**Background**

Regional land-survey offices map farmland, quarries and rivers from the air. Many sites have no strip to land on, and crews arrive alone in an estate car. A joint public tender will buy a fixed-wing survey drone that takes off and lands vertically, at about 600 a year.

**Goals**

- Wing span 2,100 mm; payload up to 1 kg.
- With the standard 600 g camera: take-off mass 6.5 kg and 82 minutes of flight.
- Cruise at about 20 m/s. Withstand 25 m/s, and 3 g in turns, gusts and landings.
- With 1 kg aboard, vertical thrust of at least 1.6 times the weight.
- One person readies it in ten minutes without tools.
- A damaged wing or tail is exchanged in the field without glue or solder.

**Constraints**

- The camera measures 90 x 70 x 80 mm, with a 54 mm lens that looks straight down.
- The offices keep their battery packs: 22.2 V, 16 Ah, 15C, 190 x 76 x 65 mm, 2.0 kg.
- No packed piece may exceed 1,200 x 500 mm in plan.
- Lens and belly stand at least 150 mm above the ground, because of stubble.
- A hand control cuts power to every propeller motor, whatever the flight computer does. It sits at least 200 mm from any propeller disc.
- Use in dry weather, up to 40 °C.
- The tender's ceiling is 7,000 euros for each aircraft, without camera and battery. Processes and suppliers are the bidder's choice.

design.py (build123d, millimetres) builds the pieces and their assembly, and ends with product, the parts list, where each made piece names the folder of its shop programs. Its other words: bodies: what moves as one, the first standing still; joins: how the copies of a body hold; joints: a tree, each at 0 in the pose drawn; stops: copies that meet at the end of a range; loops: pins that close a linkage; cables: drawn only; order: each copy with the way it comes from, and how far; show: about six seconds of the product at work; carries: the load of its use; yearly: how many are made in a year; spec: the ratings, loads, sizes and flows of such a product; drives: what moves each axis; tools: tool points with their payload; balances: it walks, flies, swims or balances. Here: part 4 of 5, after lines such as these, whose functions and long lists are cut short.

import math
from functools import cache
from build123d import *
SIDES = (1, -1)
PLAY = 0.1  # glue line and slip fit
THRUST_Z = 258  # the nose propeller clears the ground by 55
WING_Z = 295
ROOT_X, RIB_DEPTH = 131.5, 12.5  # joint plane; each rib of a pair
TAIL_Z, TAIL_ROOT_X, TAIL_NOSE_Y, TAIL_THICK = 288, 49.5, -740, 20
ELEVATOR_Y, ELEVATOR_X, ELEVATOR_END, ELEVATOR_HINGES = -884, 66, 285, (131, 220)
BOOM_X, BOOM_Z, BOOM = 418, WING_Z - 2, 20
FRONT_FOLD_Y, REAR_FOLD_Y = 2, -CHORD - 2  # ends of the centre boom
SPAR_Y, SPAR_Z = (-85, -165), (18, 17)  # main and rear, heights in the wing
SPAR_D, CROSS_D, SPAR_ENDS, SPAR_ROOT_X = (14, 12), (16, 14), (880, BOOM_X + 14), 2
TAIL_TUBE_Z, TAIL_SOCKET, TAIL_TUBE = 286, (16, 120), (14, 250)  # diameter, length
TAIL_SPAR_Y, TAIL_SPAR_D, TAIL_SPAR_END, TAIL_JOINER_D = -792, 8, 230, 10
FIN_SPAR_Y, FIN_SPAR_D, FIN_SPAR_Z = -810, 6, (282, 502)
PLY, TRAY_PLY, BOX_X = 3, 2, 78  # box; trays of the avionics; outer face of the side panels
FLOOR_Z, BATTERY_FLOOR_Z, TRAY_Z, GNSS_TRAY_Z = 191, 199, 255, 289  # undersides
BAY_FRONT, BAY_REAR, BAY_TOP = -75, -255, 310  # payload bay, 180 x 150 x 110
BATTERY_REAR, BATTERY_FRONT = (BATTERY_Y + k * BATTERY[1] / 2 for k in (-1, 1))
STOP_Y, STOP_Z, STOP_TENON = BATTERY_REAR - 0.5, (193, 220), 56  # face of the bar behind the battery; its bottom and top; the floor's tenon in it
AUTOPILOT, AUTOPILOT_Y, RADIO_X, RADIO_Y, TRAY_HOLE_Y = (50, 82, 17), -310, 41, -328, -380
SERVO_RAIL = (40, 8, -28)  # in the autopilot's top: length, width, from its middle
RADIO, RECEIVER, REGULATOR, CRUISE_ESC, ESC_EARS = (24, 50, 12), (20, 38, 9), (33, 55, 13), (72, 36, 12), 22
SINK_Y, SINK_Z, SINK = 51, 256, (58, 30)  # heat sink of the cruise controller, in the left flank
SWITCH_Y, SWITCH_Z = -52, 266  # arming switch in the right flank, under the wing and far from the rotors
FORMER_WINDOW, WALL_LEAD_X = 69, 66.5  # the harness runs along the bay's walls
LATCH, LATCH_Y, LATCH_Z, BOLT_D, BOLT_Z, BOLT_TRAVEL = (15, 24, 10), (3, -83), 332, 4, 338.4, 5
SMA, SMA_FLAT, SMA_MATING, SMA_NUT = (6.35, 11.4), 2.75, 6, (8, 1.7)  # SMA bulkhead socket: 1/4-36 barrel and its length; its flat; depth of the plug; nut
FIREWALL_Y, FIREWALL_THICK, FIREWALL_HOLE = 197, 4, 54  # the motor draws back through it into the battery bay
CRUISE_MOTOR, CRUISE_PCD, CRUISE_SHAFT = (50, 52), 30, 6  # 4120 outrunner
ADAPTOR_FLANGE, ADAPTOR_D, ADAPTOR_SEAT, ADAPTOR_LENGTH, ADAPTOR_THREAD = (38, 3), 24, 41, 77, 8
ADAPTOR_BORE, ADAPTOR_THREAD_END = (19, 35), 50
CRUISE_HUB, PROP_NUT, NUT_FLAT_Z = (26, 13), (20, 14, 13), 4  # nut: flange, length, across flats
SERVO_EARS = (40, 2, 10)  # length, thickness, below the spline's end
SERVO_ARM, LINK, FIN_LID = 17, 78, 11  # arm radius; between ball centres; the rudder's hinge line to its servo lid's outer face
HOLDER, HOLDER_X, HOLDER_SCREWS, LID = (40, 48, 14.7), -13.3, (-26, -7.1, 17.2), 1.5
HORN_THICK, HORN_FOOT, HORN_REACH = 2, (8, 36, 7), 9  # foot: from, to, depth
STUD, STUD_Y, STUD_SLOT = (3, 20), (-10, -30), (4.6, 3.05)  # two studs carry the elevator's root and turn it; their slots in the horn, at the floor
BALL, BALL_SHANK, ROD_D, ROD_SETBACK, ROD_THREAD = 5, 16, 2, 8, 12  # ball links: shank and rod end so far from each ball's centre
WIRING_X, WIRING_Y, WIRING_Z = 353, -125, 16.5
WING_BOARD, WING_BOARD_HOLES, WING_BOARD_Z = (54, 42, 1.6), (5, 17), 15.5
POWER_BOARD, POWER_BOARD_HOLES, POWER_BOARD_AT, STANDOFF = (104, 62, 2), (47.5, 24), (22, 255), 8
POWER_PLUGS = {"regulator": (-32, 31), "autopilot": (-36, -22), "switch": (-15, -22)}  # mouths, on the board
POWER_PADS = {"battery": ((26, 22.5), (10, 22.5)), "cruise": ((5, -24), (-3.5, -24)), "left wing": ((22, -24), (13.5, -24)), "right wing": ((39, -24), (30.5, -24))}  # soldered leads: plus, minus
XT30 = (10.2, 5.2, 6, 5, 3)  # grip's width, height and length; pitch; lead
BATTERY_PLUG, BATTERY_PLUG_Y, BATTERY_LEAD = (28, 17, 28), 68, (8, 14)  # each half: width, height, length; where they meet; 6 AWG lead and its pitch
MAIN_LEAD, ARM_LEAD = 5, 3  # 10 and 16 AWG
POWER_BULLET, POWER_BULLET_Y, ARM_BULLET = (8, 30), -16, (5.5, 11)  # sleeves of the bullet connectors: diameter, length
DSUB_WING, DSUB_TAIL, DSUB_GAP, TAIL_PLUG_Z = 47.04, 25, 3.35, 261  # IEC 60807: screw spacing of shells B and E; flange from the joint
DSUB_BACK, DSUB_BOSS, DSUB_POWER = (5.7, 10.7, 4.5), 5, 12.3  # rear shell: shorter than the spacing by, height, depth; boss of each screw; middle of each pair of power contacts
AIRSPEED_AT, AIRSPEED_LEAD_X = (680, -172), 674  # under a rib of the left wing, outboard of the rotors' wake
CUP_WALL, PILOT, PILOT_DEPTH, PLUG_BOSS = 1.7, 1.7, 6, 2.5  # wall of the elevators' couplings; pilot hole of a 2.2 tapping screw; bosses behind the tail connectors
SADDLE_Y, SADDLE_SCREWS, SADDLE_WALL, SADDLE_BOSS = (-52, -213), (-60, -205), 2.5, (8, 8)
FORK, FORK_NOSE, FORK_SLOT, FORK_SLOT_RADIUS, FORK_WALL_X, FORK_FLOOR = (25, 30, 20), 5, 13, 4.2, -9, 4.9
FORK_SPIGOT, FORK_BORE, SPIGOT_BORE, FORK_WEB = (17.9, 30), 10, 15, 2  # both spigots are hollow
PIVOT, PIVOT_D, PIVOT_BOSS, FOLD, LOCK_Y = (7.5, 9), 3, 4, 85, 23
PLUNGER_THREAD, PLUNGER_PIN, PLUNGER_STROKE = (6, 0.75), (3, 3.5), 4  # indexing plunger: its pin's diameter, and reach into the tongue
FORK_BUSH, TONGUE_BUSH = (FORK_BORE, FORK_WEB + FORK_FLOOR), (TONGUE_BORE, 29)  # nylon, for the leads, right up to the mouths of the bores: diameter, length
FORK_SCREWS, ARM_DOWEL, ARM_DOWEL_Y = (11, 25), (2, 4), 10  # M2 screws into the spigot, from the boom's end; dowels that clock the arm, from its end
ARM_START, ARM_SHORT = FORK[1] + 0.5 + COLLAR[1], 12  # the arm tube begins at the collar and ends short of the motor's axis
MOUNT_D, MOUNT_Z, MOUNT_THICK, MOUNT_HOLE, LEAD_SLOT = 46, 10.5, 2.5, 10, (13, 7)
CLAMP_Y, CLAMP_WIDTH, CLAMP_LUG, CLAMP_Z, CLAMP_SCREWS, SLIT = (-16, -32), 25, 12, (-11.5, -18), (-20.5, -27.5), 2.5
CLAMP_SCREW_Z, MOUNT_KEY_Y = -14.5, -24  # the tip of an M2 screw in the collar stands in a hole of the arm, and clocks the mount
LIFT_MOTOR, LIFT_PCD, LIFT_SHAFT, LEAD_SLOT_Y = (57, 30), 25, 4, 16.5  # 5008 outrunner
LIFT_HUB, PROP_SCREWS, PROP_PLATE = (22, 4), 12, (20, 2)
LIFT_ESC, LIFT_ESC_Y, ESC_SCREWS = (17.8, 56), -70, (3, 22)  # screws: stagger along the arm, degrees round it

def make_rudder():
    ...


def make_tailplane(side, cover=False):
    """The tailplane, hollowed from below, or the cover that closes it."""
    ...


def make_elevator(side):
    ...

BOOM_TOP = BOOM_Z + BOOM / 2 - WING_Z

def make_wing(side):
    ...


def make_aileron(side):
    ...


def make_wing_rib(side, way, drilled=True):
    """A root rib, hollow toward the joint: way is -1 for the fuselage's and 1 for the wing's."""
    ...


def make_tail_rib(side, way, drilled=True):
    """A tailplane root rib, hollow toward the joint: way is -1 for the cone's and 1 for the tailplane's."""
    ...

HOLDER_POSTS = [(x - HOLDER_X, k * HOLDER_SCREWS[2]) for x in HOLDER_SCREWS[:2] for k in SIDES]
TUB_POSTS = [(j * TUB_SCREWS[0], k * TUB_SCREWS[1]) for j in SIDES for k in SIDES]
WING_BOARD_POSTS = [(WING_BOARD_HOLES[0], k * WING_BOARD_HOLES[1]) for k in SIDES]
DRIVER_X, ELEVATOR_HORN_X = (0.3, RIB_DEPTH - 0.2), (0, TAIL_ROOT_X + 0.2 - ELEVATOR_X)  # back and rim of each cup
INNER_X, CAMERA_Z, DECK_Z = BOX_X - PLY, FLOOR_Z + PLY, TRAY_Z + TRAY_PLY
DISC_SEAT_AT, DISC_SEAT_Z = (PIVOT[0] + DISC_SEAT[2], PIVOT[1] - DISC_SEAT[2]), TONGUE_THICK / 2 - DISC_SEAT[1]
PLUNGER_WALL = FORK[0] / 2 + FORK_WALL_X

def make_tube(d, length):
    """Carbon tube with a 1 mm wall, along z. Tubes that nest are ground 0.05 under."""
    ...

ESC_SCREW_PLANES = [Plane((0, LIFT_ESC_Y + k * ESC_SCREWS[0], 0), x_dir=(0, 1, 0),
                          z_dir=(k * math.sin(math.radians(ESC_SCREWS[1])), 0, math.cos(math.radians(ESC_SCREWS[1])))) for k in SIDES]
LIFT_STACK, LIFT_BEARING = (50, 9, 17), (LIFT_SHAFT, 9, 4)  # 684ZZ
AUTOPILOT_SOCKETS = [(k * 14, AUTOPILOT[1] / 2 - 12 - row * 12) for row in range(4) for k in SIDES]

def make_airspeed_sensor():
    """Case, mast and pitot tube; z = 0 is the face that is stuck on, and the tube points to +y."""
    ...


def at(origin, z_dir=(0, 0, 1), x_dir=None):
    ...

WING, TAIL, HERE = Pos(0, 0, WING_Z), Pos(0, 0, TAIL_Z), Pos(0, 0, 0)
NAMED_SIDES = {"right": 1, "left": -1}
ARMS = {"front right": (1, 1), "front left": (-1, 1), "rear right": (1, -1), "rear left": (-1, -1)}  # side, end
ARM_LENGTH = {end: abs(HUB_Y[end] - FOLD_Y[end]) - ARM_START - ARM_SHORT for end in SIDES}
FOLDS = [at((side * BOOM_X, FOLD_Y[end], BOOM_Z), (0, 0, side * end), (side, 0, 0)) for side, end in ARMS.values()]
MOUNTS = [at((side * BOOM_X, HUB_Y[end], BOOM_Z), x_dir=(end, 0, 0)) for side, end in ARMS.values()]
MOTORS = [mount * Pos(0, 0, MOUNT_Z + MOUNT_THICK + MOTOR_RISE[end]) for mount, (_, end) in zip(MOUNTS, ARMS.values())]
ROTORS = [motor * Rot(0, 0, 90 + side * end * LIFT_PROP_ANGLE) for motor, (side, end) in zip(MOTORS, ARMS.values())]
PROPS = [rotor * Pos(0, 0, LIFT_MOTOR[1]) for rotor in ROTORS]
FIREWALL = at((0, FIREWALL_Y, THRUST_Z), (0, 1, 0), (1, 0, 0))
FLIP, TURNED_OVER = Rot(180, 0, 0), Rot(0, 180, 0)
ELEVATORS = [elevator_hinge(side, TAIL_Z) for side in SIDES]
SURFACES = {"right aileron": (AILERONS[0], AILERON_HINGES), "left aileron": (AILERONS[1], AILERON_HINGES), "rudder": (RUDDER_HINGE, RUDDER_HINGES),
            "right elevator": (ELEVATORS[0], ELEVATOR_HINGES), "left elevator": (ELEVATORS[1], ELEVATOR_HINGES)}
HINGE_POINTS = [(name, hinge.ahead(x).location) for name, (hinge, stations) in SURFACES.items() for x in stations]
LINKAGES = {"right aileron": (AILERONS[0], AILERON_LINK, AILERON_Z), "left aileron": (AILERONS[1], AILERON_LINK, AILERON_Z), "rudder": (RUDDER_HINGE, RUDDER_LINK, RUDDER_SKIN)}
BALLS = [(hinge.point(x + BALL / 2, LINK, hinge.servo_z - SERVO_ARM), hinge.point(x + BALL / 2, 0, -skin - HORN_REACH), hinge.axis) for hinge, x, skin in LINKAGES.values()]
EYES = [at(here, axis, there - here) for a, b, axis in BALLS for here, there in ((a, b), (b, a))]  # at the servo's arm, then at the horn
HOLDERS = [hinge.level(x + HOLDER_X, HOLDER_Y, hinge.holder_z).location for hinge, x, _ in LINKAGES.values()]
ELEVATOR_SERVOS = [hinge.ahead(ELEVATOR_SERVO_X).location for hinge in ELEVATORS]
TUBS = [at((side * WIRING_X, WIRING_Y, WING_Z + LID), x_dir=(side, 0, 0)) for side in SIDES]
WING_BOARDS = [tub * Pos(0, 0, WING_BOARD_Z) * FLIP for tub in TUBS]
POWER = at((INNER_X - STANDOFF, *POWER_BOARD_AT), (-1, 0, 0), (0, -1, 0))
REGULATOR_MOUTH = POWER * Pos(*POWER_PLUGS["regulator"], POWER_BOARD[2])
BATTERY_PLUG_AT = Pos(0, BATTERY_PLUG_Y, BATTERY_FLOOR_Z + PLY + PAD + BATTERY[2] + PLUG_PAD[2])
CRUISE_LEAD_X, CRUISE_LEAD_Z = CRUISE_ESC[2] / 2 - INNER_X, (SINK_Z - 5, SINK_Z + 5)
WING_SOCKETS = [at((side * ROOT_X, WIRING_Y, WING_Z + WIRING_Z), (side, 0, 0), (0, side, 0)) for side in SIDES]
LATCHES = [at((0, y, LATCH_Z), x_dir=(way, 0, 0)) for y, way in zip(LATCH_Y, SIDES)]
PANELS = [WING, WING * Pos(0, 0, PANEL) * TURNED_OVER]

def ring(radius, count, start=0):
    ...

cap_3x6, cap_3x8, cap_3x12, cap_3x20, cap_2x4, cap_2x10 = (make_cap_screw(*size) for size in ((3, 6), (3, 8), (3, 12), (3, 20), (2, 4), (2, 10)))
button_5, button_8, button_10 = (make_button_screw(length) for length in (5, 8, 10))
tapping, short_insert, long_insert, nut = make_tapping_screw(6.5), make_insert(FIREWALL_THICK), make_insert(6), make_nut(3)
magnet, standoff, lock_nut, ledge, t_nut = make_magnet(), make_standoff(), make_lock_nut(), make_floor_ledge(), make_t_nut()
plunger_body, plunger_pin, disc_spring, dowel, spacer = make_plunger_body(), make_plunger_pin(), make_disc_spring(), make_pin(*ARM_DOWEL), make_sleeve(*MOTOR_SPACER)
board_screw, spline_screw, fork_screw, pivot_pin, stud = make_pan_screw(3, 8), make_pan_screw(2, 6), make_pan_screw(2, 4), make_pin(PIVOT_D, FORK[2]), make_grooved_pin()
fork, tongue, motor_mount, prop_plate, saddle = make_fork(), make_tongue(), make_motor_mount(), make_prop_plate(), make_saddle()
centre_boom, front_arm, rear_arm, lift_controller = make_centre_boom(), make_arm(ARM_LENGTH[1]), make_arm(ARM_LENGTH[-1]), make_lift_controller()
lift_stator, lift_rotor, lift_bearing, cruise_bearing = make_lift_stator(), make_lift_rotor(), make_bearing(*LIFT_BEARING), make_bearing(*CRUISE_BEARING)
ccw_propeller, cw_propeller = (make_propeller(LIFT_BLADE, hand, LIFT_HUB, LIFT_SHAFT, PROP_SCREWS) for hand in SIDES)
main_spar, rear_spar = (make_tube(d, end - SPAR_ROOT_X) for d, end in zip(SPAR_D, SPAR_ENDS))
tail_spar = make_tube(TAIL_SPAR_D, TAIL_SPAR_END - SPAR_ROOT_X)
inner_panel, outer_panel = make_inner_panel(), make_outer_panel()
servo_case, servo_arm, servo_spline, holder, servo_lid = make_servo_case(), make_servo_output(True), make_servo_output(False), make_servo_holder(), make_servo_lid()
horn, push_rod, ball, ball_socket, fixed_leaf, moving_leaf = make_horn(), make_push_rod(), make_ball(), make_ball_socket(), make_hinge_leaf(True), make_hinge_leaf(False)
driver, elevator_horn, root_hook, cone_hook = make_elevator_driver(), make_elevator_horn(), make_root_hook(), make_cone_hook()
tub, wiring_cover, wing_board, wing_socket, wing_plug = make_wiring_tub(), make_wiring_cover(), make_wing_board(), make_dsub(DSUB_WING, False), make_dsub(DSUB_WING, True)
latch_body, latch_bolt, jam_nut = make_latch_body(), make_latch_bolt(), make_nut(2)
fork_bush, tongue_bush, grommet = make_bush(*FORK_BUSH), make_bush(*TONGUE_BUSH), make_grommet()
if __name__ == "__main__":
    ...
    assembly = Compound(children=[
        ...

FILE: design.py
        Pos(0, FIN_SPAR_Y, FIN_SPAR_Z[0]) * make_tube(FIN_SPAR_D, FIN_SPAR_Z[1] - FIN_SPAR_Z[0]),  # Fin spar-1
        HERE * make_rudder(),  # Rudder-1
        TAIL * make_tailplane(1),  # Right tailplane-1
        TAIL * make_tailplane(-1),  # Left tailplane-1
        TAIL * make_tailplane(1, cover=True),  # Right tailplane cover-1
        TAIL * make_tailplane(-1, cover=True),  # Left tailplane cover-1
        TAIL * make_tail_rib(1, 1),  # Right tailplane rib-1
        TAIL * make_tail_rib(-1, 1),  # Left tailplane rib-1
        *[at((side * SPAR_ROOT_X, TAIL_SPAR_Y, TAIL_Z), (side, 0, 0)) * tail_spar for side in SIDES],  # Tailplane spar
        TAIL * make_elevator(1),  # Right elevator-1
        TAIL * make_elevator(-1),  # Left elevator-1
        *[hinge.ahead(ELEVATOR_X).location * elevator_horn for hinge in ELEVATORS],  # Elevator horn
        *[place * driver for place in ELEVATOR_SERVOS],  # Elevator driver
        *[place * at((DRIVER_X[0] + CUP_WALL, y, 0), (1, 0, 0)) * stud for place in ELEVATOR_SERVOS for y in STUD_Y],  # Drive stud
        *[place * at((DRIVER_X[0] + CUP_WALL, 0, 0), (1, 0, 0)) * spline_screw for place in ELEVATOR_SERVOS],  # Spline screw
        *[place * servo_spline for place in ELEVATOR_SERVOS],  # Servo spline

        WING * make_wing(1),  # Right wing-1
        WING * make_wing(-1),  # Left wing-1
        WING * make_wing_rib(1, 1),  # Right wing rib-1
        WING * make_wing_rib(-1, 1),  # Left wing rib-1
        WING * make_aileron(1),  # Right aileron-1
        WING * make_aileron(-1),  # Left aileron-1
        *[at((side * SPAR_ROOT_X, SPAR_Y[0], WING_Z + SPAR_Z[0]), (side, 0, 0)) * main_spar for side in SIDES],  # Main spar
        *[at((side * SPAR_ROOT_X, SPAR_Y[1], WING_Z + SPAR_Z[1]), (side, 0, 0)) * rear_spar for side in SIDES],  # Rear spar
        *[place * inner_panel for place in PANELS],  # Inner wing panel
        *[place * outer_panel for place in PANELS],  # Outer wing panel
        *[place * TURNED_OVER * wing_plug for place in WING_SOCKETS],  # Wing plug
        *[place * turn * Pos(k * DSUB_WING / 2, 0, -DSUB_GAP) * tapping for turn in (HERE, TURNED_OVER) for place in WING_SOCKETS for k in SIDES],  # Wing connector screw
        *[place * tub for place in TUBS],  # Wiring tub
        *[place * wing_board for place in WING_BOARDS],  # Wing board
        *[place * Pos(x, y, WING_BOARD[2]) * tapping for place in WING_BOARDS for x, y in WING_BOARD_POSTS],  # Wing board screw
        *[place * Pos(0, 0, -LID) * wiring_cover for place in TUBS],  # Wiring cover
        *[place * Pos(x, y, -LID) * FLIP * tapping for place in TUBS for x, y in TUB_POSTS],  # Cover screw
        at((-AIRSPEED_AT[0], AIRSPEED_AT[1], WING_Z), (0, 0, -1), (-1, 0, 0)) * make_airspeed_sensor(),  # Airspeed sensor-1

        *[hinge.ahead(x, LINK, hinge.servo_z).location * servo_case for hinge, x, _ in LINKAGES.values()],  # Servo
        *[place * servo_case for place in ELEVATOR_SERVOS],  # Servo
        *[hinge.level(x, LINK, hinge.servo_z).location * servo_arm for hinge, x, _ in LINKAGES.values()],  # Servo arm
        *[place * holder for place in HOLDERS],  # Servo holder
        *[place * Pos(0, 0, -LID) * servo_lid for place in HOLDERS],  # Servo lid
        *[place * Pos(x, y, -LID) * FLIP * tapping for place in HOLDERS for x, y in HOLDER_POSTS],  # Lid screw
        *[hinge.across(x - HORN_THICK / 2, 0, -skin).location * horn for hinge, x, skin in LINKAGES.values()],  # Horn
        *[at((a + b) / 2 - (b - a).normalized() * (LINK / 2 - ROD_SETBACK), b - a) * push_rod for a, b, _ in BALLS],  # Push rod
        *[place * ball for place in EYES],  # Ball
        *[place * ball_socket for place in EYES],  # Ball socket
        *[place * at((BALL_SHANK, 0, 0), (1, 0, 0)) * jam_nut for place in EYES],  # Jam nut
        *[place * Pos(0, 0, BALL / 2) * cap_2x10 for place in EYES],  # Ball screw
        *[place * Pos(0, 0, -BALL / 2 - HORN_THICK) * FLIP * lock_nut for place in EYES],  # Lock nut
        *[place * fixed_leaf for _, place in HINGE_POINTS],  # Hinge fork
        *[place * moving_leaf for _, place in HINGE_POINTS],  # Hinge leaf

        *[Pos(side * BOOM_X, 0, WING_Z) * saddle for side in SIDES],  # Boom saddle
        *[Pos(side * BOOM_X, y, WING_Z + BOOM_TOP + SADDLE_BOSS[1]) * long_insert for side in SIDES for y in SADDLE_SCREWS],  # Saddle insert
        *[Pos(side * BOOM_X, 0, BOOM_Z) * centre_boom for side in SIDES],  # Centre boom
        *[Pos(side * BOOM_X, y, BOOM_Z + BOOM / 2 - 1) * FLIP * button_10 for side in SIDES for y in SADDLE_SCREWS],  # Boom screw
        *[place * fork for place in FOLDS],  # Fold fork
        *[place * Pos(*PIVOT, -FORK[2] / 2) * pivot_pin for place in FOLDS],  # Pivot pin
        *[Pos(side * BOOM_X, REAR_FOLD_Y + y, BOOM_Z + BOOM / 2) * fork_screw for side in SIDES for y in FORK_SCREWS],  # Fork screw
        *[place * at((-FORK[0] / 2, LOCK_Y, 0), (-1, 0, 0)) * plunger_body for place in FOLDS],  # Plunger body
        *[place * at((-FORK[0] / 2, LOCK_Y, 0), (-1, 0, 0)) * plunger_pin for place in FOLDS],  # Plunger pin
        *[place * Pos(*PIVOT, DISC_SEAT_Z) * disc_spring for place in FOLDS],  # Disc spring
        *[place * at((k * BOOM / 2, ARM_START + ARM_DOWEL_Y, 0), (-k, 0, 0)) * dowel for place in FOLDS for k in SIDES],  # Arm dowel
        *[place * tongue for place in FOLDS],  # Fold tongue
        *[place * at((0, -FORK_WEB, 0), (0, 1, 0), (0, 0, 1)) * fork_bush for place in FOLDS],  # Fork bush
        *[place * at((0, ARM_START, 0), (0, -1, 0), (1, 0, 0)) * tongue_bush for place in FOLDS],  # Tongue bush
        *[place * front_arm for place in MOUNTS[:2]],  # Front arm
        *[place * rear_arm for place in MOUNTS[2:]],  # Rear arm
        *[place * lift_controller for place in MOUNTS],  # Lift controller
        *[place * plane.offset(BOOM / 2).location * button_5 for place in MOUNTS for plane in ESC_SCREW_PLANES],  # Controller screw
        *[place * motor_mount for place in MOUNTS],  # Motor mount
        *[place * at((CLAMP_LUG / 2, y, CLAMP_SCREW_Z), (1, 0, 0)) * cap_3x12 for place in MOUNTS for y in CLAMP_SCREWS],  # Clamp screw
        *[place * at((CLAMP_WIDTH / 2, MOUNT_KEY_Y, 0), (1, 0, 0)) * cap_2x4 for place in MOUNTS],  # Mount key screw
        *[place * Pos(0, LEAD_SLOT_Y, MOUNT_Z) * grommet for place in MOUNTS[:2]],  # Lead grommet
        *[place * hole * Pos(0, 0, MOUNT_Z + MOUNT_THICK) * spacer for place in MOUNTS[:2] for hole in ring(LIFT_PCD / 2, 4, 45)],  # Motor spacer
        *[place * hole * Pos(0, 0, MOUNT_Z) * FLIP * cap_3x20 for place in MOUNTS[:2] for hole in ring(LIFT_PCD / 2, 4, 45)],  # Front motor screw
        *[place * lift_stator for place in MOTORS],  # Lift stator
        *[place * Pos(0, 0, z) * lift_bearing for place in MOTORS for z in (2, LIFT_STACK[2] + 4 - LIFT_BEARING[2])],  # Lift bearing
        *[place * lift_rotor for place in ROTORS],  # Lift rotor
        *[place * hole * Pos(0, 0, MOUNT_Z) * FLIP * cap_3x6 for place in MOUNTS[2:] for hole in ring(LIFT_PCD / 2, 4, 45)],  # Lift motor screw
        *[place * ccw_propeller for place in (PROPS[0], PROPS[3])],  # Anticlockwise propeller
        *[place * cw_propeller for place in (PROPS[1], PROPS[2])],  # Clockwise propeller
        *[place * Pos(0, 0, LIFT_HUB[1]) * prop_plate for place in PROPS],  # Propeller plate
        *[place * hole * Pos(0, 0, LIFT_HUB[1] + PROP_PLATE[1]) * button_10 for place in PROPS for hole in ring(PROP_SCREWS / 2, 2)],  # Propeller screw
    ])


# ---------------------------------------------------------------- the product

def copies(name, group, each=1):
    """The copies of a piece that belong to one of several like groups, counted from 0."""
    return [f"{name}-{group * each + k + 1}" for k in range(each)]


def one(name, group=0):
    return f"{name}-{group + 1}"


def xyz(point):
    return [round(v, 3) + 0 for v in point]


def spot(place, x=0, y=0, z=0):
    return (place * Pos(x, y, z)).position


def made(material, finish, *names, **more):
    return {name: {"folder": name.lower().replace(" ", "_"), "material": material, "finish": finish, **more} for name in names}


def bought(name, finish, material, grams, **more):
    return {"bought": name, "finish": finish, "material": material, "grams": grams, **more}


def standard(name, finish="blackened steel"):
    return {"bought": name, "finish": finish}


def carbon(d, length):
    # carbon and nylon tubes come from their supplier cut to length, and drilled where they are drawn so
    return bought(f"carbon fibre tube {d} x {d - 2} x {length:g}", BLACK, "carbon fibre", round(math.pi * (d - 1) * length * 0.00155, 1))


def thread(d, pitch, start, end, male=False):
    return {"male": male, "d": d, "pitch": pitch, "from": xyz(start), "to": xyz(end)}


def tapped_ring(diameter, count, start, top, bottom):
    return [thread(3, 0.5, spot(hole, z=top), spot(hole, z=bottom)) for hole in ring(diameter / 2, count, start)]


def both(name):
    return f"Right {name}", f"Left {name}"


WHITE, BLACK, GREY, ANODISED, BLUE_ANODISED = "#d9dcec plastic", "#18191b plastic", "#8f949c plastic", "#1c1d20 anodised", "#1478c8 anodised"
LIFT_MOTOR_NAME = "brushless outrunner motor 5008, 400 rpm/V, 22.2 V 31 A 730 W"
CRUISE_MOTOR_NAME = "brushless outrunner motor 4120, 430 rpm/V, 22.2 V 79 A"
PLUNGER_NAME = "miniature indexing plunger M6 x 0.75, sprung 3 mm pin, 4 mm stroke"
SERVO_NAME, HINGE_NAME, LINK_NAME, LATCH_NAME = "metal-gear servo 6 V 0.37 N m", "pinned nylon hinge point", "ball link M2", "sprung hatch latch, 4 mm bolt"
PIECES = {
    **made("foam", WHITE, *both("fuselage shell"), *both("cone shell"), "Battery hatch", "Payload hatch", *both("wing"), *both("aileron"), *both("tailplane"), *both("tailplane cover"),
           *both("elevator"), "Fin", "Fin cover", "Rudder", "Servo plug", "Belly cover", "Inner wing panel", "Outer wing panel"),  # EPO
    **made("foam", BLACK, "Battery pad"),  # EVA
    **made("ABS", BLACK, *both("fuselage rib"), *both("wing rib"), *both("cone rib"), *both("tailplane rib"), "Fuselage frame", "Cone frame", "Top plate", "Latch cover"),
    **made("ABS", WHITE, "Servo holder", "Servo lid", "Wiring tub", "Wiring cover"),
    **made("PA6-GF30", BLACK, "Nose mount", "Boom saddle", "Horn", "Elevator driver", "Elevator horn", "Main gear", "Tail leg"),
    **made("plywood", "plywood", *both("side panel"), "Front former", "Rear former", "Payload floor", "Floor ledge", "Battery stop", "Avionics tray", "GNSS tray"),
    **made("PC", BLACK, "Battery floor"),
    **made("aluminium 6061-T6", ANODISED, "Fold tongue", "Motor mount", "Propeller plate", "Motor plate"),
    **made("aluminium 6061-T6", ANODISED, "Fold fork", threads=[thread(*PLUNGER_THREAD, (-FORK[0] / 2, LOCK_Y, 0), (FORK_WALL_X, LOCK_Y, 0))]),
    **made("aluminium 6061-T6", BLUE_ANODISED, "Propeller adaptor", threads=[thread(ADAPTOR_THREAD, 1.25, (0, 0, ADAPTOR_LENGTH), (0, 0, ADAPTOR_THREAD_END), True)]),
    **made("aluminium 6061-T6", BLUE_ANODISED, "Propeller nut", threads=[thread(ADAPTOR_THREAD, 1.25, (0, 0, 0), (0, 0, PROP_NUT[1]))]),
    **made("stainless spring steel 301", "stainless steel", "Root hook", "Cone hook", flexible=True),
    **made("stainless steel 304", "stainless steel", "Push rod", threads=[thread(ROD_D, 0.4, (0, 0, end), (0, 0, end + way * ROD_THREAD), True) for end, way in ((0, 1), (LINK - 2 * ROD_SETBACK, -1))]),
    **made("FR4", "green plastic", "Power board", "Wing board"),
    "Main cross tube": carbon(CROSS_D[0], 2 * ROOT_X - 2), "Rear cross tube": carbon(CROSS_D[1], 2 * ROOT_X - 2),
    "Main spar": carbon(SPAR_D[0], SPAR_ENDS[0] - SPAR_ROOT_X), "Rear spar": carbon(SPAR_D[1], SPAR_ENDS[1] - SPAR_ROOT_X),
    "Tail socket tube": carbon(*TAIL_SOCKET), "Tail tube": carbon(*TAIL_TUBE), "Tailplane joiner": carbon(TAIL_JOINER_D, 2 * TAIL_ROOT_X - 2),
    "Tailplane spar": carbon(TAIL_SPAR_D, TAIL_SPAR_END - SPAR_ROOT_X), "Fin spar": carbon(FIN_SPAR_D, FIN_SPAR_Z[1] - FIN_SPAR_Z[0]),
    "Front arm": carbon(BOOM, ARM_LENGTH[1]), "Rear arm": carbon(BOOM, ARM_LENGTH[-1]),
    "Centre boom": bought("square carbon fibre tube 20 x 20 x 1", BLACK, "carbon fibre", 33),
    **{name: bought(f"nylon tube {d} x {d - 1} x {length:g}", WHITE, "PA6", round(d * length * 0.0017, 1)) for name, (d, length) in (("Fork bush", FORK_BUSH), ("Tongue bush", TONGUE_BUSH))},
    "Lift stator": bought(LIFT_MOTOR_NAME, ANODISED, "steel", 81, threads=tapped_ring(LIFT_PCD, 4, 45, 0, 4)),
    "Lift rotor": bought(LIFT_MOTOR_NAME, ANODISED, "steel", 58, threads=tapped_ring(PROP_SCREWS, 2, 0, LIFT_MOTOR[1], LIFT_MOTOR[1] - 6)),
    "Lift bearing": bought(LIFT_MOTOR_NAME, "steel", "steel", 1),
    "Cruise stator": bought(CRUISE_MOTOR_NAME, "copper", "steel", 189, threads=tapped_ring(CRUISE_PCD, 4, 45, 0, 8)),
    "Cruise rotor": bought(CRUISE_MOTOR_NAME, "#74492a paint", "steel", 110, threads=tapped_ring(CRUISE_PCD, 4, 45, CRUISE_MOTOR[1], CRUISE_MOTOR[1] - 6)),
    "Cruise bearing": bought(CRUISE_MOTOR_NAME, "steel", "steel", 4),
    "Lift controller": bought("brushless speed controller 22.2 V 50 A, CAN", "aluminium", "aluminium", 49,
                              threads=[thread(3, 0.5, plane.offset(LIFT_ESC[0] / 2).origin, plane.offset(4.5).origin) for plane in ESC_SCREW_PLANES]),
    "Cruise controller": bought("brushless speed controller 22.2 V 100 A with heat sink", "#6d7178 paint", "aluminium", 85,
                                threads=[thread(3, 0.5, (0, k * ESC_EARS, 0), (0, k * ESC_EARS, -6)) for k in SIDES]),
    "Anticlockwise propeller": bought("carbon propeller 17 x 5.5 CCW", "#232527 plastic", "carbon fibre", 26),
    "Clockwise propeller": bought("carbon propeller 17 x 5.5 CW", "#232527 plastic", "carbon fibre", 26),
    "Cruise propeller": bought("electric propeller 16 x 12", "#4c4e53 plastic", "PA6-GF30", 52),
    "Servo": bought(SERVO_NAME, BLACK, "aluminium", 21), "Servo arm": bought(SERVO_NAME, BLACK, "steel", 2),
    "Servo spline": bought(SERVO_NAME, "steel", "steel", 2, threads=[thread(2, 0.4, (0, 0, 0), (-6, 0, 0))]),
    "Ball": bought(LINK_NAME, "brass", "brass", 0.4),
    "Ball socket": bought(LINK_NAME, BLACK, "PA6", 0.3, threads=[thread(ROD_D, 0.4, (BALL_SHANK, 0, 0), (ROD_SETBACK - 1, 0, 0))]),
    "Hinge fork": bought(HINGE_NAME, BLACK, "PA6", 0.2), "Hinge leaf": bought(HINGE_NAME, BLACK, "PA6", 0.2),
    "Latch body": bought(LATCH_NAME, GREY, "PA6", 4), "Latch bolt": bought(LATCH_NAME, "#34363a plastic", "steel", 3),
    # two of the four 40 A contacts carry each pole
    "Wing socket": bought("D-sub 9W4 socket, 80 A a pole on paired contacts", "steel", "steel", 18), "Wing plug": bought("D-sub 9W4 plug, 80 A a pole on paired contacts", "steel", "steel", 18),
    "Tail socket": bought("D-sub DE-9 socket", "steel", "steel", 6), "Tail plug": bought("D-sub DE-9 plug", "steel", "steel", 6),
    **{f"Battery {half}": bought(f"polarised cable {half}, two 8 mm contacts, 300 A", "yellow plastic", "PA6", 18) for half in ("plug", "socket")},
    # each pair of bullets has a pin on one pole and a socket on the other, so it can't be joined the wrong way round
    "Power plug": bought("bullet plug and socket 5.5 mm, 150 A, sleeved", "red plastic", "brass", 4),
    "Arm plug": bought("polarised cable plug, two 3.5 mm bullets, 60 A", "red plastic", "PA6", 1.6),
    "Small power plug": bought("XT30 cable plug", "yellow plastic", "PA6", 1),
    # a flight pack has no cut-off, which would drop the aircraft: every branch has its fuse, and the autopilot lands on low voltage. Its balance lead serves the charger only
    "Battery": bought("lithium polymer flight battery 6S 22.2 V 16 Ah 15C with balance lead", "#2a2c30 plastic", "cells", 2000),
    "Camera": bought("mapping camera 24 MP 5 V", BLACK, "aluminium", 600),
    "Battery strap": bought("hook-and-loop strap 12 x 400", BLACK, "fabric", 4.5), "Camera strap": bought("hook-and-loop strap 12 x 400", BLACK, "fabric", 4.5),
    "Autopilot": bought("autopilot 5 V 2.5 W, three inertial units, two barometers", "#30333a plastic", "ABS", 60),
    "GNSS receiver": bought("GNSS receiver with compass 5 V", BLACK, "ABS", 32), "Data radio": bought("data radio 5 V 1 W", GREY, "aluminium", 25),
    "Receiver": bought("radio control receiver 5 V", BLACK, "ABS", 12), "Servo regulator": bought("switching regulator 22.2 V to 6 V 10 A", "aluminium", "aluminium", 57),
    "Airspeed sensor": bought("CAN airspeed sensor 6 V with pitot tube", GREY, "ABS", 18),
    "Aerial": bought("whip aerial with SMA plug", BLACK, "rubber", 18, threads=[thread(SMA[0], 0.706, (0, 0, 0), (0, 0, SMA_MATING))]),
    "SMA socket": bought("SMA bulkhead socket", "brass", "brass", 4, threads=[thread(SMA[0], 0.706, (0, 0, SMA[1]), (0, 0, 0), True)]),
    "SMA nut": bought("panel nut 1/4-36", "brass", "brass", 0.4, threads=[thread(SMA[0], 0.706, (0, 0, 0), (0, 0, SMA_NUT[1]))]),
    "Standoff": bought("aluminium standoff M3 x 8, male and female", "aluminium", "aluminium", 0.6,
                       threads=[thread(3, 0.5, (0, 0, STANDOFF), (0, 0, STANDOFF - 6)), thread(3, 0.5, (0, 0, 0), (0, 0, -6), True)]),
    "Plunger body": bought(PLUNGER_NAME, "blackened steel", "steel", 3, threads=[thread(*PLUNGER_THREAD, (0, 0, 0), (0, 0, PLAY - PLUNGER_WALL), True)]),
    "Plunger pin": bought(PLUNGER_NAME, BLACK, "steel", 1.5),

    "Disc spring": bought("disc spring DIN 2093 8 x 3.2 x 0.5", "blackened steel", "spring steel", 0.2, flexible=True),
    "Motor spacer": bought("aluminium spacer 6 x 3.2 x 14", ANODISED, "aluminium", 0.8),
    "Lead grommet": bought("oval rubber grommet for a 13 x 7 slot", "black rubber", "rubber", 0.3),
    "Plug pad": bought("self-adhesive foam pad 32 x 60 x 2", BLACK, "foam", 0.5),
    "Ledge nut": bought("pronged T-nut M3", "zinc steel", "steel", 0.7, threads=[thread(3, 0.5, (0, 0, 0.8), (0, 0, 0.2 - PLY))]),
    "Arming switch": bought("latching panel push button 30 V 1 A, M7 x 0.75 bush", "red plastic", "PA6", 3, threads=[thread(7, 0.75, (0, 0, 4), (0, 0, -PLY), True)]),
    "Switch nut": bought("panel nut M7 x 0.75", "steel", "brass", 1, threads=[thread(7, 0.75, (0, 0, 0), (0, 0, 2.4))]),
    "Saddle insert": standard("INSERT M3x6", "brass"), "Mount insert": standard("INSERT M3x4", "brass"),
    "Hatch magnet": standard("MAGNET 6x3", "steel"), "Seat magnet": standard("MAGNET 6x3", "steel"),
    "Pivot pin": standard("ISO2338 3x20", "stainless steel"), "Arm dowel": standard("ISO2338 2x4", "stainless steel"), "Drive stud": bought("grooved pin ISO 8745 3 x 20", "stainless steel", "stainless steel", 1.1),
    # machine screws in metal are set with thread lock, which is no piece
    "Lift motor screw": standard("ISO4762 M3x6"), "Adaptor screw": standard("ISO4762 M3x8"), "Cruise motor screw": standard("ISO4762 M3x8"),
    "Clamp screw": standard("ISO4762 M3x12"), "Ball screw": standard("ISO4762 M2x10"), "Lock nut": standard("ISO10511 M2", "zinc steel"),
    "Motor plate screw": standard("ISO4762 M3x6"), "Controller screw": standard("ISO7380 M3x5", "brass"),
    "Propeller screw": standard("ISO7380 M3x10"), "Boom screw": standard("ISO7380 M3x10"), "Cruise controller screw": standard("ISO7380 M3x8"),
    "Front motor screw": standard("ISO4762 M3x20"), "Mount key screw": standard("ISO4762 M2x4"), "Fork screw": standard("ISO7045 M2x4", "zinc steel"), "Floor screw": standard("ISO7380 M3x8"),
    "Power board screw": standard("ISO7045 M3x8", "zinc steel"), "Spline screw": standard("ISO7045 M2x6", "zinc steel"),
    "Jam nut": standard("ISO4032 M2", "zinc steel"), "Standoff nut": standard("ISO4032 M3", "zinc steel"),
    **{name: standard("TAPPING 2.2x6.5", "zinc steel") for name in ("Hook screw", "Wing connector screw", "Tail connector screw", "Wing board screw", "Cover screw", "Lid screw")},
}

ARM_TUBES = ["Front arm-1", "Front arm-2", "Rear arm-1", "Rear arm-2"]
PROPELLERS = ["Anticlockwise propeller-1", "Clockwise propeller-1", "Clockwise propeller-2", "Anticlockwise propeller-2"]
CARRIERS = {"right aileron": ["Right wing-1"], "left aileron": ["Left wing-1"], "rudder": ["Fin cover-1", "Fin-1"],
            "right elevator": ["Right tailplane cover-1", "Right tailplane-1"], "left elevator": ["Left tailplane cover-1", "Left tailplane-1"]}
SERVO_TORQUE, SERVO_SPEED = 0.37, 460
bodies, joins, joints, stops, loops, drives = {"airframe": ["Right fuselage shell-1"]}, [], [], [], [], []


def hinges_of(surface, piece):
    return [one(piece, k) for k, (name, _) in enumerate(HINGE_POINTS) if name == surface]


def join(how, first, *others):
    joins.extend([first, other, how] for other in others)


def joint(name, kind, on, point, axis, moves=None, **more):
    joints.append({"name": name, "type": kind, "on": on, "moves": moves or name, "at": xyz(point), "axis": xyz(axis), **more})


# fuselage
join("glue", "Right fuselage shell-1", "Left fuselage shell-1", "Right side panel-1", "Right fuselage rib-1", "Seat magnet-1", "Seat magnet-3")
join("glue", "Left fuselage shell-1", "Left side panel-1", "Left fuselage rib-1", "Seat magnet-2", "Seat magnet-4")
for shell in both("fuselage shell-1"):
    join("glue", shell, "Nose mount-1", "Tail leg-1", "Tail socket tube-1", "Fuselage frame-1", "GNSS tray-1", "Top plate-1")
for panel in both("side panel-1"):
    join("glue", panel, "Front former-1", "Rear former-1", *copies("Floor ledge", 0, 2), "Battery floor-1", "Battery stop-1", "Main gear-1", "Main cross tube-1", "Rear cross tube-1")
for k, former in enumerate(("Front former-1", "Rear former-1")):
    join("glue", one("Floor ledge", k), former)
    join("press", one("Floor ledge", k), *copies("Ledge nut", k, 2))
join("glue", "Payload floor-1", "Belly cover-1")
for rib in both("fuselage rib-1"):
    join("glue", rib, "Main cross tube-1", "Rear cross tube-1")
join("glue", "Fuselage frame-1", "Tail socket tube-1")
join("press", "Nose mount-1", *copies("Mount insert", 0, 4))  # all inserts are knurled and melted in
join("glue", "Avionics tray-1", "Rear former-1", *both("fuselage shell-1"))
join("glue", "Avionics tray-1", "Autopilot-1", "Data radio-1", "Receiver-1", "Servo regulator-1")  # these, the GNSS receiver and the airspeed sensor are taped on, and peel off
join("glue", "GNSS tray-1", "GNSS receiver-1")
join("glue", "Plug pad-1", "Battery-1", "Battery socket-1")  # the pack's half stays on it, so one hand pulls the other half off
join("glue", "Battery floor-1", "Battery pad-1", "Battery stop-1", "Main gear-1")
for load, floor in (("Battery", "Battery floor-1"), ("Camera", "Payload floor-1")):
    for strap in copies(f"{load} strap", 0, 2):
        join("tie", strap, one(load), floor)  # hook-and-loop, opened by hand
for k, (hatch, way) in enumerate((("battery", 1), ("payload", -1))):
    lid, latch = one(f"{hatch} hatch".capitalize()), [one("Latch body", k), one("Latch bolt", k)]
    bodies[f"{hatch} hatch"] = [lid, latch[0], *copies("Hatch magnet", k, 2), *(["Latch cover-1"] if way > 0 else [])]
    bodies[f"{hatch} bolt"] = latch[1:]
    join("glue", lid, latch[0], *copies("Hatch magnet", k, 2))
    # the payload hatch goes in tongue first and comes out front first
    joint(f"{hatch} hatch", "slide", "airframe", spot(LATCHES[k]), (0, 0, 1), range=[0, 40], comes_out=True, after={f"{hatch} bolt": BOLT_TRAVEL}, holds_by=[latch[1], "Top plate-1"])
    joint(f"{hatch} bolt", "slide", f"{hatch} hatch", (0, LATCH_Y[k], BOLT_Z), (0, way, 0), range=[0, BOLT_TRAVEL], holds_by=latch)
    stops += [{"joint": f"{hatch} bolt", "at": end, "between": latch} for end in (0, BOLT_TRAVEL)]
join("glue", "Latch body-1", "Latch cover-1")

# cruise drive
bodies["cruise propeller"] = ["Cruise rotor-1", "Propeller adaptor-1", *copies("Adaptor screw", 0, 4), "Cruise propeller-1", "Propeller nut-1"]
joint("cruise propeller", "hinge", "airframe", spot(FIREWALL, z=20), (0, 1, 0))
# both kinds of motor: peak is the torque at the greatest current, speed that without load; rated is an estimate
drives.append({"joint": "cruise propeller", "by": ["Cruise stator-1", "Cruise rotor-1"], "rated": 0.5, "peak": 1.75, "speed": 9500 * 6})

# tail cone
join("glue", "Right cone shell-1", "Left cone shell-1", "Right cone rib-1")
join("glue", "Left cone shell-1", "Left cone rib-1")
for k, (shell, fin) in enumerate(zip(both("cone shell-1"), CARRIERS["rudder"])):
    join("glue", shell, "Cone frame-1", "Tail tube-1", "Tailplane joiner-1", fin, "Fin spar-1")
    join("glue", shell, one("Servo", 3 + k), "Servo plug-1")  # spots of hot melt, which spirit frees
    join("glue", fin, "Fin spar-1")
join("glue", "Cone frame-1", "Tail tube-1")
join("glue", "Fin-1", "Fin cover-1")
join("snap", "Cone frame-1", "Cone hook-1")

# wings and tailplanes
for k, (name, side) in enumerate(NAMED_SIDES.items()):
    wing, rib, tail_rib = (one(f"{name} {piece}".capitalize()) for piece in ("wing", "wing rib", "tailplane rib"))
    spars, elevator = (one("Main spar", k), one("Rear spar", k)), f"{name} elevator"
    join("glue", wing, rib, *spars, *(one(piece, k) for piece in ("Inner wing panel", "Outer wing panel", "Wiring tub", "Boom saddle")))
    join("glue", rib, *spars)
    join("glue", one("Boom saddle", k), *spars)
    join("press", one("Boom saddle", k), *copies("Saddle insert", k, 2))
    join("snap", rib, *copies("Root hook", k, 2))
    join("glue", *CARRIERS[elevator])
    for shell in CARRIERS[elevator]:
        join("glue", shell, tail_rib, one("Tailplane spar", k))
    join("glue", tail_rib, one("Tailplane spar", k))
    join("glue", one(f"{name} cone rib".capitalize()), "Tailplane joiner-1")
    join("snap", tail_rib, one("Root hook", 4 + k))
    # driver and horn turn as one, and part at the studs when the tailplane is drawn off
    bodies[elevator] = [*(one(piece, k) for piece in ("Elevator horn", "Elevator driver", "Spline screw", "Servo spline")), *copies("Drive stud", k, 2)]
    join("glue", one(elevator.capitalize()), one("Elevator horn", k))
    join("press", one("Elevator driver", k), *copies("Drive stud", k, 2))
    drives.append({"joint": elevator, "by": [one("Servo", 3 + k), one("Servo spline", k)], "rated": SERVO_TORQUE, "peak": SERVO_TORQUE, "speed": SERVO_SPEED})
join("glue", "Outer wing panel-2", "Airspeed sensor-1")

# control surfaces and their linkages
for name, (hinge, stations) in SURFACES.items():
    surface, travel = one(name.capitalize()), 25 if name == "rudder" else 20
    bodies[name] = [surface, *hinges_of(name, "Hinge leaf"), *bodies.get(name, [])]
    join("glue", surface, *hinges_of(name, "Hinge leaf"))
    for carrier in CARRIERS[name]:
        join("glue", carrier, *hinges_of(name, "Hinge fork"))
    joint(name, "hinge", "airframe", hinge.point(stations[0]), hinge.forward.cross(hinge.inward), range=[-travel, travel])
for k, (name, (hinge, x, skin)) in enumerate(LINKAGES.items()):
    (near, far, _), axis = BALLS[k], hinge.forward.cross(hinge.inward)
    bodies[f"{name} servo"] = [one("Servo arm", k), *(one(piece, 2 * k) for piece in ("Ball", "Ball screw", "Lock nut"))]
    bodies[f"{name} rod"] = [one("Push rod", k), *copies("Ball socket", k, 2), *copies("Jam nut", k, 2)]
    bodies[name] += [one("Horn", k), *(one(piece, 2 * k + 1) for piece in ("Ball", "Ball screw", "Lock nut"))]
    join("glue", one(name.capitalize()), one("Horn", k))
    join("glue", CARRIERS[name][0], one("Servo holder", k))
    join("glue", one("Servo holder", k), one("Servo", k))  # a pad of tape takes up the play under the lid
    joint(f"{name} servo", "hinge", "airframe", hinge.point(x - 7, LINK, hinge.servo_z), axis)
    joint(f"{name} rod", "hinge", f"{name} servo", near, axis)  # ball links at both ends, which move in one plane
    loops.append({"between": [f"{name} rod", name], "at": xyz(far), "axis": xyz(axis)})
    ratio = (skin + HORN_REACH) / SERVO_ARM
    drives.append({"joint": name, "by": [one("Servo", k), one("Servo arm", k)], "rated": round(SERVO_TORQUE * ratio, 2), "peak": round(SERVO_TORQUE * ratio, 2), "speed": round(SERVO_SPEED / ratio)})

# booms and lift rotors
MOTOR_RISERS = [*([*copies("Motor spacer", k, 4), one("Lead grommet", k)] for k in range(2)), [], []]
MOTOR_SCREWS = [copies(name, k, 4) for name in ("Front motor screw", "Lift motor screw") for k in range(2)]
for k, (name, (side, end)) in enumerate(ARMS.items()):
    arm, rotor, lock = f"{name} arm", f"{name} rotor", f"{name} lock"
    bodies[arm] = [ARM_TUBES[k], *(one(piece, k) for piece in ("Fold tongue", "Tongue bush", "Disc spring", "Lift controller", "Motor mount", "Mount key screw", "Lift stator")),
                   *(copy for piece in ("Arm dowel", "Controller screw", "Clamp screw", "Lift bearing") for copy in copies(piece, k, 2)), *MOTOR_RISERS[k], *MOTOR_SCREWS[k]]
    bodies[rotor] = [one("Lift rotor", k), PROPELLERS[k], one("Propeller plate", k), *copies("Propeller screw", k, 2)]
    plunger = [one("Plunger body", k), one("Plunger pin", k)]
    bodies[lock] = plunger[1:]
    join("glue", one("Fold tongue", k), ARM_TUBES[k], one("Tongue bush", k))
    join("glue", one("Fold fork", k), one("Fork bush", k), one("Centre boom", k % 2))
    join("clamp", ARM_TUBES[k], one("Motor mount", k))
    join("press", one("Fold fork", k), one("Pivot pin", k))
    join("press", one("Fold tongue", k), *copies("Arm dowel", k, 2))
    # the plunger drops into the tongue by itself as the arm comes straight; at any other angle the disc spring's friction holds the arm
    joint(f"{name} fold", "hinge", "airframe", spot(FOLDS[k], *PIVOT), (0, 0, -side * end), arm, range=[0, FOLD], after={lock: PLUNGER_STROKE}, holds_by=[plunger[1], one("Fold tongue", k)])
    joint(lock, "slide", "airframe", spot(FOLDS[k], -FORK[0] / 2, LOCK_Y), (-side, 0, 0), range=[0, PLUNGER_STROKE], holds_by=plunger)
    joint(rotor, "hinge", arm, spot(MOTORS[k], z=12), (0, 0, side * end))
    stops += [{"joint": f"{name} fold", "at": angle, "between": [one("Fold tongue", k), one("Fold fork", k)]} for angle in (0, FOLD)]
    stops += [{"joint": lock, "at": travel, "between": plunger} for travel in (0, PLUNGER_STROKE)]
    drives.append({"joint": rotor, "by": [one("Lift stator", k), one("Lift rotor", k)], "rated": 0.4, "peak": 0.74, "speed": 8900 * 6})


# ---------------------------------------------------------------- order of assembly

ABOVE, BELOW, AHEAD, BEHIND, RIGHT, LEFT = (0, 0, 1), (0, 0, -1), (0, 1, 0), (0, -1, 0), (1, 0, 0), (-1, 0, 0)


def put(way, travel, *names):
    return {"put": list(names), "from": xyz(way), "travel": travel}


def group(name, first, *steps):
    return {"group": name, "steps": [{"put": first if isinstance(first, list) else [first]}, *steps]}


def servo_steps(k, way, *panels):
    """Holder and servo go into a wing or the fin; then the surface with its hinges, which comes from way; last the lid and the rod."""
    name, (hinge, _, _) = list(LINKAGES.items())[k]
    out, rod = -hinge.inward, (BALLS[k][0] - BALLS[k][1]).normalized()
    return [put(out, 30, one("Servo holder", k)), put(out, 30, one("Servo", k), one("Servo arm", k)),
            group(f"{name} with horn", one(name.capitalize()), put(out, 20, one("Horn", k)), put(out, 30, *hinges_of(name, "Hinge fork"), *hinges_of(name, "Hinge leaf"))),
            put(way, 40, f"@{name} with horn"), *(put(out, 35, panel) for panel in panels),
            put(out, 30, one("Servo lid", k)), put(out, 15, *copies("Lid screw", k, 4)),
            group(f"{name} link", one("Push rod", k), *(put(way * rod, 20, one("Jam nut", 2 * k + n)) for n, way in enumerate(SIDES)),
                  *(put(way * rod, 20, one("Ball socket", 2 * k + n), one("Ball", 2 * k + n)) for n, way in enumerate(SIDES))),
            put(out, 30, f"@{name} link"), put(hinge.axis, 15, *copies("Ball screw", k, 2)), put(-hinge.axis, 8, *copies("Lock nut", k, 2))]


def arm_steps(k):
    name, (side, end) = list(ARMS.items())[k]
    out, (across, _, _) = (0, end, 0), (end, 0, 0)
    return [group(f"{name} motor", one("Motor mount", k), *([put(ABOVE, 10, *MOTOR_RISERS[k])] if end > 0 else []),
                  put(ABOVE, 30, one("Lift stator", k), one("Lift rotor", k), *copies("Lift bearing", k, 2)), put(BELOW, 30, *MOTOR_SCREWS[k])),
            group(f"{name} tongue", one("Fold tongue", k), put(out, 55, one("Tongue bush", k))),
            group(f"{name} fork", one("Fold fork", k), put((0, -end, 0), 50, one("Fork bush", k))),
            group(f"{name} arm", ARM_TUBES[k], put(out, 100, one("Lift controller", k)),
                  *(put(spot(MOUNTS[k], *plane.z_dir) - spot(MOUNTS[k]), 10, screw) for plane, screw in zip(ESC_SCREW_PLANES, copies("Controller screw", k, 2))),
                  put((0, -end, 0), 35, f"@{name} tongue"), *(put((way * side, 0, 0), 8, dowel) for way, dowel in zip(SIDES, copies("Arm dowel", k, 2))),
                  put(out, 40, f"@{name} motor"), put((across, 0, 0), 20, one("Mount key screw", k), *copies("Clamp screw", k, 2)),
                  put((0, 0, side * end), 10, one("Disc spring", k))),  # a dab of grease keeps it until the pin is in
            put(out, 50, f"@{name} fork"), *([put(ABOVE, 10, *copies("Fork screw", k % 2, 2))] if end < 0 else []),
            put(out, 35, f"@{name} arm"), put(ABOVE, 30, one("Pivot pin", k)), put((-side, 0, 0), 12, one("Plunger body", k), one("Plunger pin", k))]


def wing_steps(k, name, side):
    inboard, rib = (-side, 0, 0), one(f"{name} wing rib".capitalize())
    return [group(f"{name} wing", one(f"{name} wing".capitalize()),
                  group(f"{name} spars", one("Boom saddle", k), put(ABOVE, 12, *copies("Saddle insert", k, 2)), put(inboard, 500, one("Main spar", k)), put(inboard, 40, one("Rear spar", k))),
                  put(BELOW, 35, f"@{name} spars"),
                  group(f"{name} root", rib, put(inboard, 20, one("Wing plug", k)), put(inboard, 12, *copies("Wing connector screw", 2 + k, 2))),
                  put(inboard, 150, f"@{name} root"),
                  group(f"{name} wiring bay", one("Wiring tub", k), put(BELOW, 25, one("Wing board", k)), put(BELOW, 25, *copies("Wing board screw", k, 2))),
                  put(BELOW, 30, f"@{name} wiring bay"),
                  *servo_steps(k, BELOW, one("Inner wing panel", k), one("Outer wing panel", k)),
                  group(f"{name} boom", one("Centre boom", k), *arm_steps(k), *arm_steps(k + 2)),
                  put(BELOW, 70, f"@{name} boom"), put(BELOW, 35, *copies("Boom screw", k, 2)),
                  {"put": copies("Arm plug", k, 2), "path": [[side * 8, 0, 0], [0, 0, -30]]},
                  put(BELOW, 10, one("Wiring cover", k)), put(BELOW, 12, *copies("Cover screw", k, 4)),
                  *([put(BELOW, 10, "Airspeed sensor-1")] if side < 0 else [])),
            put((side, 0, 0), 140, f"@{name} wing")]


def elevator_servo_steps(k, name, side):
    return [{"put": [one("Servo", 3 + k), one("Servo spline", k)], "path": [[-side * SERVO_EARS[2], 0, 0], [0, 0, -40]]}]


def cone_rib_steps(k, name, side):
    out = (side, 0, 0)
    return [group(f"{name} cone root", one(f"{name} cone rib".capitalize()), put(BELOW, 10, one("Root hook", 4 + k)), put(BELOW, 10, *copies("Hook screw", 4 + k, 2))),
            put(out, 25, f"@{name} cone root"),
            group(f"{name} driver", one("Elevator driver", k), put(out, 25, *copies("Drive stud", k, 2))), put(out, 20, f"@{name} driver"), put(out, 20, one("Spline screw", k))]


def tailplane_steps(k, name, side):
    elevator = f"{name} elevator"
    cover, tailplane = CARRIERS[elevator]
    return [group(f"{name} tailplane", tailplane, put(BELOW, 20, one("Tailplane spar", k)), put(BELOW, 20, cover),
                  put((-side, 0, 0), 70, one(f"{name} tailplane rib".capitalize())),
                  group(f"{elevator} with horn", one(elevator.capitalize()), put(BELOW, 20, one("Elevator horn", k)), put(BELOW, 15, *hinges_of(elevator, "Hinge fork"), *hinges_of(elevator, "Hinge leaf"))),
                  put(BEHIND, 40, f"@{elevator} with horn")),
            put((side, 0, 0), 60, f"@{name} tailplane")]


def root_steps(k, name, side):
    out = (side, 0, 0)
    return [group(f"{name} fuselage root", one(f"{name} fuselage rib".capitalize()), put(out, 20, one("Wing socket", k)), put(out, 12, *copies("Wing connector screw", k, 2)),
                  put(BELOW, 10, *copies("Root hook", k, 2)), put(BELOW, 10, *copies("Hook screw", k, 4))),
            put(out, 25, f"@{name} fuselage root")]


def hatch_steps(k, name):
    latch = [one("Latch body", k), one("Latch bolt", k)]
    return [group(f"{name} hatch", one(f"{name} hatch".capitalize()), put(BELOW, 10, *copies("Hatch magnet", k, 2)), put(ABOVE, 15, *latch), *([] if k else [put(ABOVE, 15, "Latch cover-1")])),
            put(ABOVE, 40, f"@{name} hatch")]


def each_side(steps):
    return [step for k, (name, side) in enumerate(NAMED_SIDES.items()) for step in steps(k, name, side)]


ORDER = [
    {"put": ["Right fuselage shell-1"]},
    group("inner box", "Right side panel-1",
          group("power", "Power board-1", put(RIGHT, 10, *copies("Standoff", 0, 4)), put(LEFT, 10, *copies("Standoff nut", 0, 4)), put(ABOVE, 30, "Small power plug-1")),
          put(LEFT, 15, "@power"), put(RIGHT, 12, *copies("Power board screw", 0, 4)),
          put(LEFT, 25, "Arming switch-1"), put(RIGHT, 10, "Switch nut-1"),
          put(LEFT, 20, "Front former-1"), put(LEFT, 20, "Rear former-1"),
          *(step for k, name in enumerate(("front ledge", "rear ledge")) for step in (group(name, one("Floor ledge", k), put(ABOVE, 8, *copies("Ledge nut", k, 2))), put(LEFT, 170, f"@{name}"))),
          group("battery bed", "Battery floor-1", put(BEHIND, 10, "Battery stop-1")), put(LEFT, 170, "@battery bed"),
          group("left wall", "Left side panel-1", put(RIGHT, 25, "Cruise controller-1"), put(LEFT, 20, *copies("Cruise controller screw", 0, 2))), put(LEFT, 30, "@left wall"),
          put(ABOVE, 15, "Battery pad-1"),
          group("avionics", "Avionics tray-1", put(ABOVE, 15, "Autopilot-1", "Data radio-1", "Receiver-1"), put(BELOW, 15, "Servo regulator-1")), put(BEHIND, 20, "@avionics")),
    put(LEFT, 260, "@inner box"),
    group("nose ring", "Nose mount-1", put(BEHIND, 10, *copies("Mount insert", 0, 4))), put(LEFT, 60, "@nose ring"),
    group("satellite receiver", "GNSS tray-1", put(ABOVE, 15, "GNSS receiver-1")), put(LEFT, 70, "@satellite receiver"),
    put(LEFT, 20, "Tail leg-1", "Tail socket tube-1"),
    put(LEFT, 180, "Left fuselage shell-1"), put(BELOW, 60, "Main gear-1"),
    put(RIGHT, 270, "Main cross tube-1", "Rear cross tube-1"), put(ABOVE, 30, *copies("Seat magnet", 0, 4)),
    group("cruise drive", "Motor plate-1", put(AHEAD, 20, "Cruise stator-1", "Cruise rotor-1", *copies("Cruise bearing", 0, 2)), put(BEHIND, 15, *copies("Cruise motor screw", 0, 4)),
          put(AHEAD, 15, "Propeller adaptor-1"), put(AHEAD, 15, *copies("Adaptor screw", 0, 4))),
    {"put": ["@cruise drive"], "path": [[0, -150, 0], [0, 0, 100]]}, put(BEHIND, 12, *copies("Motor plate screw", 0, 4)),
    *each_side(root_steps),
    group("tail joint", "Fuselage frame-1", put(BEHIND, 20, "Tail socket-1"), put(BEHIND, 12, *copies("Tail connector screw", 0, 2)),
          put(BELOW, 10, "Cone hook-1"), put(BELOW, 10, *copies("Hook screw", 6, 2))),
    put(BEHIND, 25, "@tail joint"),
    group("fin", "Fin-1", put(RIGHT, 20, "Fin spar-1"), put(RIGHT, 20, "Fin cover-1"), *servo_steps(2, BEHIND)),
    group("tail cone", "Right cone shell-1", put(LEFT, 20, "Tail tube-1"), put(LEFT, 60, "Left cone shell-1"), put(ABOVE, 60, "@fin"), put(RIGHT, 110, "Tailplane joiner-1"),
          *each_side(elevator_servo_steps), put(BELOW, 25, "Servo plug-1"),
          group("cone joint", "Cone frame-1", put(AHEAD, 20, "Tail plug-1"), put(AHEAD, 12, *copies("Tail connector screw", 1, 2))), put(AHEAD, 140, "@cone joint"),
          *each_side(cone_rib_steps)),
    put(BEHIND, 130, "@tail cone"),
    *each_side(tailplane_steps), *each_side(wing_steps),
    put(ABOVE, 15, *PROPELLERS), put(ABOVE, 10, *copies("Propeller plate", 0, 4)), put(ABOVE, 15, *copies("Propeller screw", 0, 8)),
    put(AHEAD, 45, "Cruise propeller-1"), put(AHEAD, 30, "Propeller nut-1"),
    group("payload", "Payload floor-1", put(ABOVE, 15, "Camera-1"), {"put": copies("Camera strap", 0, 2), "in_place": "threaded"}, put(BELOW, 15, "Belly cover-1")),
    put(BELOW, 110, "@payload"), put(BELOW, 25, *copies("Floor screw", 0, 4)),
    {"put": copies("Power plug", 0, 2), "path": [[-CRUISE_LEAD_X - 20, 0, 0], [0, 60, 0], [0, 0, 100]]},
    {"put": ["Battery-1"], "path": [[0, 0, 18], [0, 26.5, 0], [0, 0, 130]]}, {"put": copies("Battery strap", 0, 2), "in_place": "threaded"},
    put(ABOVE, 70, "Plug pad-1"), put(ABOVE, 70, "Battery socket-1"), {"put": ["Battery plug-1"], "path": [[0, -12, 0], [0, 0, 70]]},
    *hatch_steps(0, "battery"), *hatch_steps(1, "payload"),
    group("aerial plate", "Top plate-1", put(BELOW, 25, "SMA socket-1"), put(ABOVE, 15, "SMA nut-1"), put(ABOVE, 15, "Aerial-1")), put(ABOVE, 25, "@aerial plate"),
]


# ---------------------------------------------------------------- harness

def lead(d, colour, *points, arm=None):
    """A cable through these corners, bent round each at 3.4 diameters. arm: (how many corners lie on the airframe, the body that carries the rest)."""
    points, through = [Vector(p) for p in points], []
    for k, here in enumerate(points):
        body = arm[1] if arm and k >= arm[0] else "airframe"
        before, after = here - points[max(k - 1, 0)], points[min(k + 1, len(points) - 1)] - here
        if not before.length or not after.length or before.get_angle(after) < 0.5:
            through.append([body, xyz(here), xyz((before + after).normalized())])
            continue
        room = [leg.length * (0.95 if end else 0.48) for leg, end in ((before, k == 1), (after, k == len(points) - 2))]
        cut = min(max(3.4 * d * math.tan(math.radians(before.get_angle(after) / 2)), d), *room)
        through += [[body, xyz(here + leg.normalized() * way * cut), xyz(leg.normalized())] for leg, way in ((before, -1), (after, 1))]
    return {"d": d, "finish": f"{colour} rubber", "through": through}


def servo_lead(across, *points):
    """Three cores side by side: ground, 6 V and pulses."""
    return [lead(1.2, colour, *(Vector(p) + Vector(across) * 1.2 * k for p in points)) for colour, k in (("brown", -1), ("red", 0), ("orange", 1))]


POLES = (("red", 1), ("black", -1))
AUTOPILOT_TOP, RAIL_Y, LOOM_Z = DECK_Z + AUTOPILOT[2] - 1, AUTOPILOT_Y + SERVO_RAIL[2], 288
PLUG_Z = WING_Z + WIRING_Z


def into_socket(socket):
    across, ahead = AUTOPILOT_SOCKETS[socket]
    return (across, AUTOPILOT_Y + ahead, LOOM_Z), (across, AUTOPILOT_Y + ahead, AUTOPILOT_TOP)


def into_rail(x, z=LOOM_Z):
    return (x, RAIL_Y, z), (x, RAIL_Y, AUTOPILOT_TOP)


def aft(side, z):
    """Where a lead that has come along a wall of the payload bay at height z leaves it."""
    return side * WALL_LEAD_X, BAY_REAR - 12, z


def power_leads():
    def pad(name, k):
        return spot(POWER, *POWER_PADS[name][k < 0], POWER_BOARD[2])

    def from_board(name, k, z):
        """Out of the board, and aft between it and the battery."""
        p = pad(name, k)
        return p, (lane, p.Y, p.Z), (lane, p.Y - 34, z)
    leads, lane, crossing, wall = [], 46.5, BAY_FRONT + 7, WALL_LEAD_X
    (thick, pitch), plug_z, exit_z, loop = BATTERY_LEAD, spot(BATTERY_PLUG_AT, z=BATTERY_PLUG[1] / 2).Z, STOP_Z[1] + 5, BATTERY_FRONT + 27
    for colour, k in POLES:
        # the board's leads have slack enough to draw their plug off and lift it out of the hatch
        x, p = -k * pitch / 2, pad("battery", k)
        leads.append(lead(thick, colour, (x, BATTERY_FRONT, exit_z), (x, loop, exit_z), (x, loop, plug_z), (x, BATTERY_PLUG_Y + BATTERY_PLUG[2] / 2, plug_z)))
        leads.append(lead(thick, colour, (x, BATTERY_PLUG_Y - BATTERY_PLUG[2] / 2, plug_z), (x, p.Y, plug_z), p))
        z = CRUISE_LEAD_Z[k < 0]
        leads.append(lead(MAIN_LEAD, colour, *from_board("cruise", k, z), (lane, crossing, z), (CRUISE_LEAD_X, crossing, z), (CRUISE_LEAD_X, POWER_BULLET_Y, z)))
        leads.append(lead(MAIN_LEAD, colour, (CRUISE_LEAD_X, POWER_BULLET_Y, z), (CRUISE_LEAD_X, SINK_Y - CRUISE_ESC[0] / 2, z)))
        for name, side in NAMED_SIDES.items():
            y, z = WIRING_Y + DSUB_POWER * k * side, 235 - 6 * side - 3 * k
            way = [] if side > 0 else [(lane, crossing, z), (-lane, crossing, z)]  # the left pair crosses behind the battery's stop
            leads.append(lead(MAIN_LEAD, colour, *from_board(f"{name} wing", k, z), *way, (side * 60, y, z), (side * 60, y, PLUG_Z), (side * (ROOT_X - 12), y, PLUG_Z)))
        p, up = spot(REGULATOR_MOUTH, k * XT30[3] / 2, 0, XT30[1] / 2), k * 1.5
        leads.append(lead(2.4, colour, p, (p.X, p.Y, 298 + up), (p.X, -20, 298 + up), (wall, -66, 274 + up), (wall, -150, 274 + up), (wall, BAY_REAR + 20, 244 + up),
                          (wall, BAY_REAR - 13, 244 + up), (k * 5, BAY_REAR - 13, TRAY_Z - 7), (k * 5, AUTOPILOT_Y + REGULATOR[1] / 2, TRAY_Z - 7)))
        leads.append(lead(2, colour, (k * 2, AUTOPILOT_Y - REGULATOR[1] / 2, TRAY_Z - 7), (k * 2, TRAY_HOLE_Y, TRAY_Z - 7), (k * 2, TRAY_HOLE_Y, GNSS_TRAY_Z - 5), *into_rail(k * 2, GNSS_TRAY_Z - 5)))
        p = spot(POWER, POWER_PLUGS["switch"][0] + k * 0.6, POWER_PLUGS["switch"][1], POWER_BOARD[2] + 4.5)
        x, y, z = 43 + k * 0.6, SWITCH_Y + 2 * k, SWITCH_Z + k
        leads.append(lead(1.2, colour, (BOX_X - 19, y, SWITCH_Z), (x, y, z), (x, p.Y, z), (x, p.Y, p.Z), p))
    for k in (-1, 0, 1):  # the phases part at bullet connectors, which are not drawn
        z = THRUST_Z + 4.4 * k
        leads.append(lead(3.5, "black", (CRUISE_LEAD_X, SINK_Y + CRUISE_ESC[0] / 2, z), (CRUISE_LEAD_X, 105, z), (-45.5, 135, z), (-45.5, 160, z), (-21, 180, z), (-21, FIREWALL_Y, z)))
    return leads
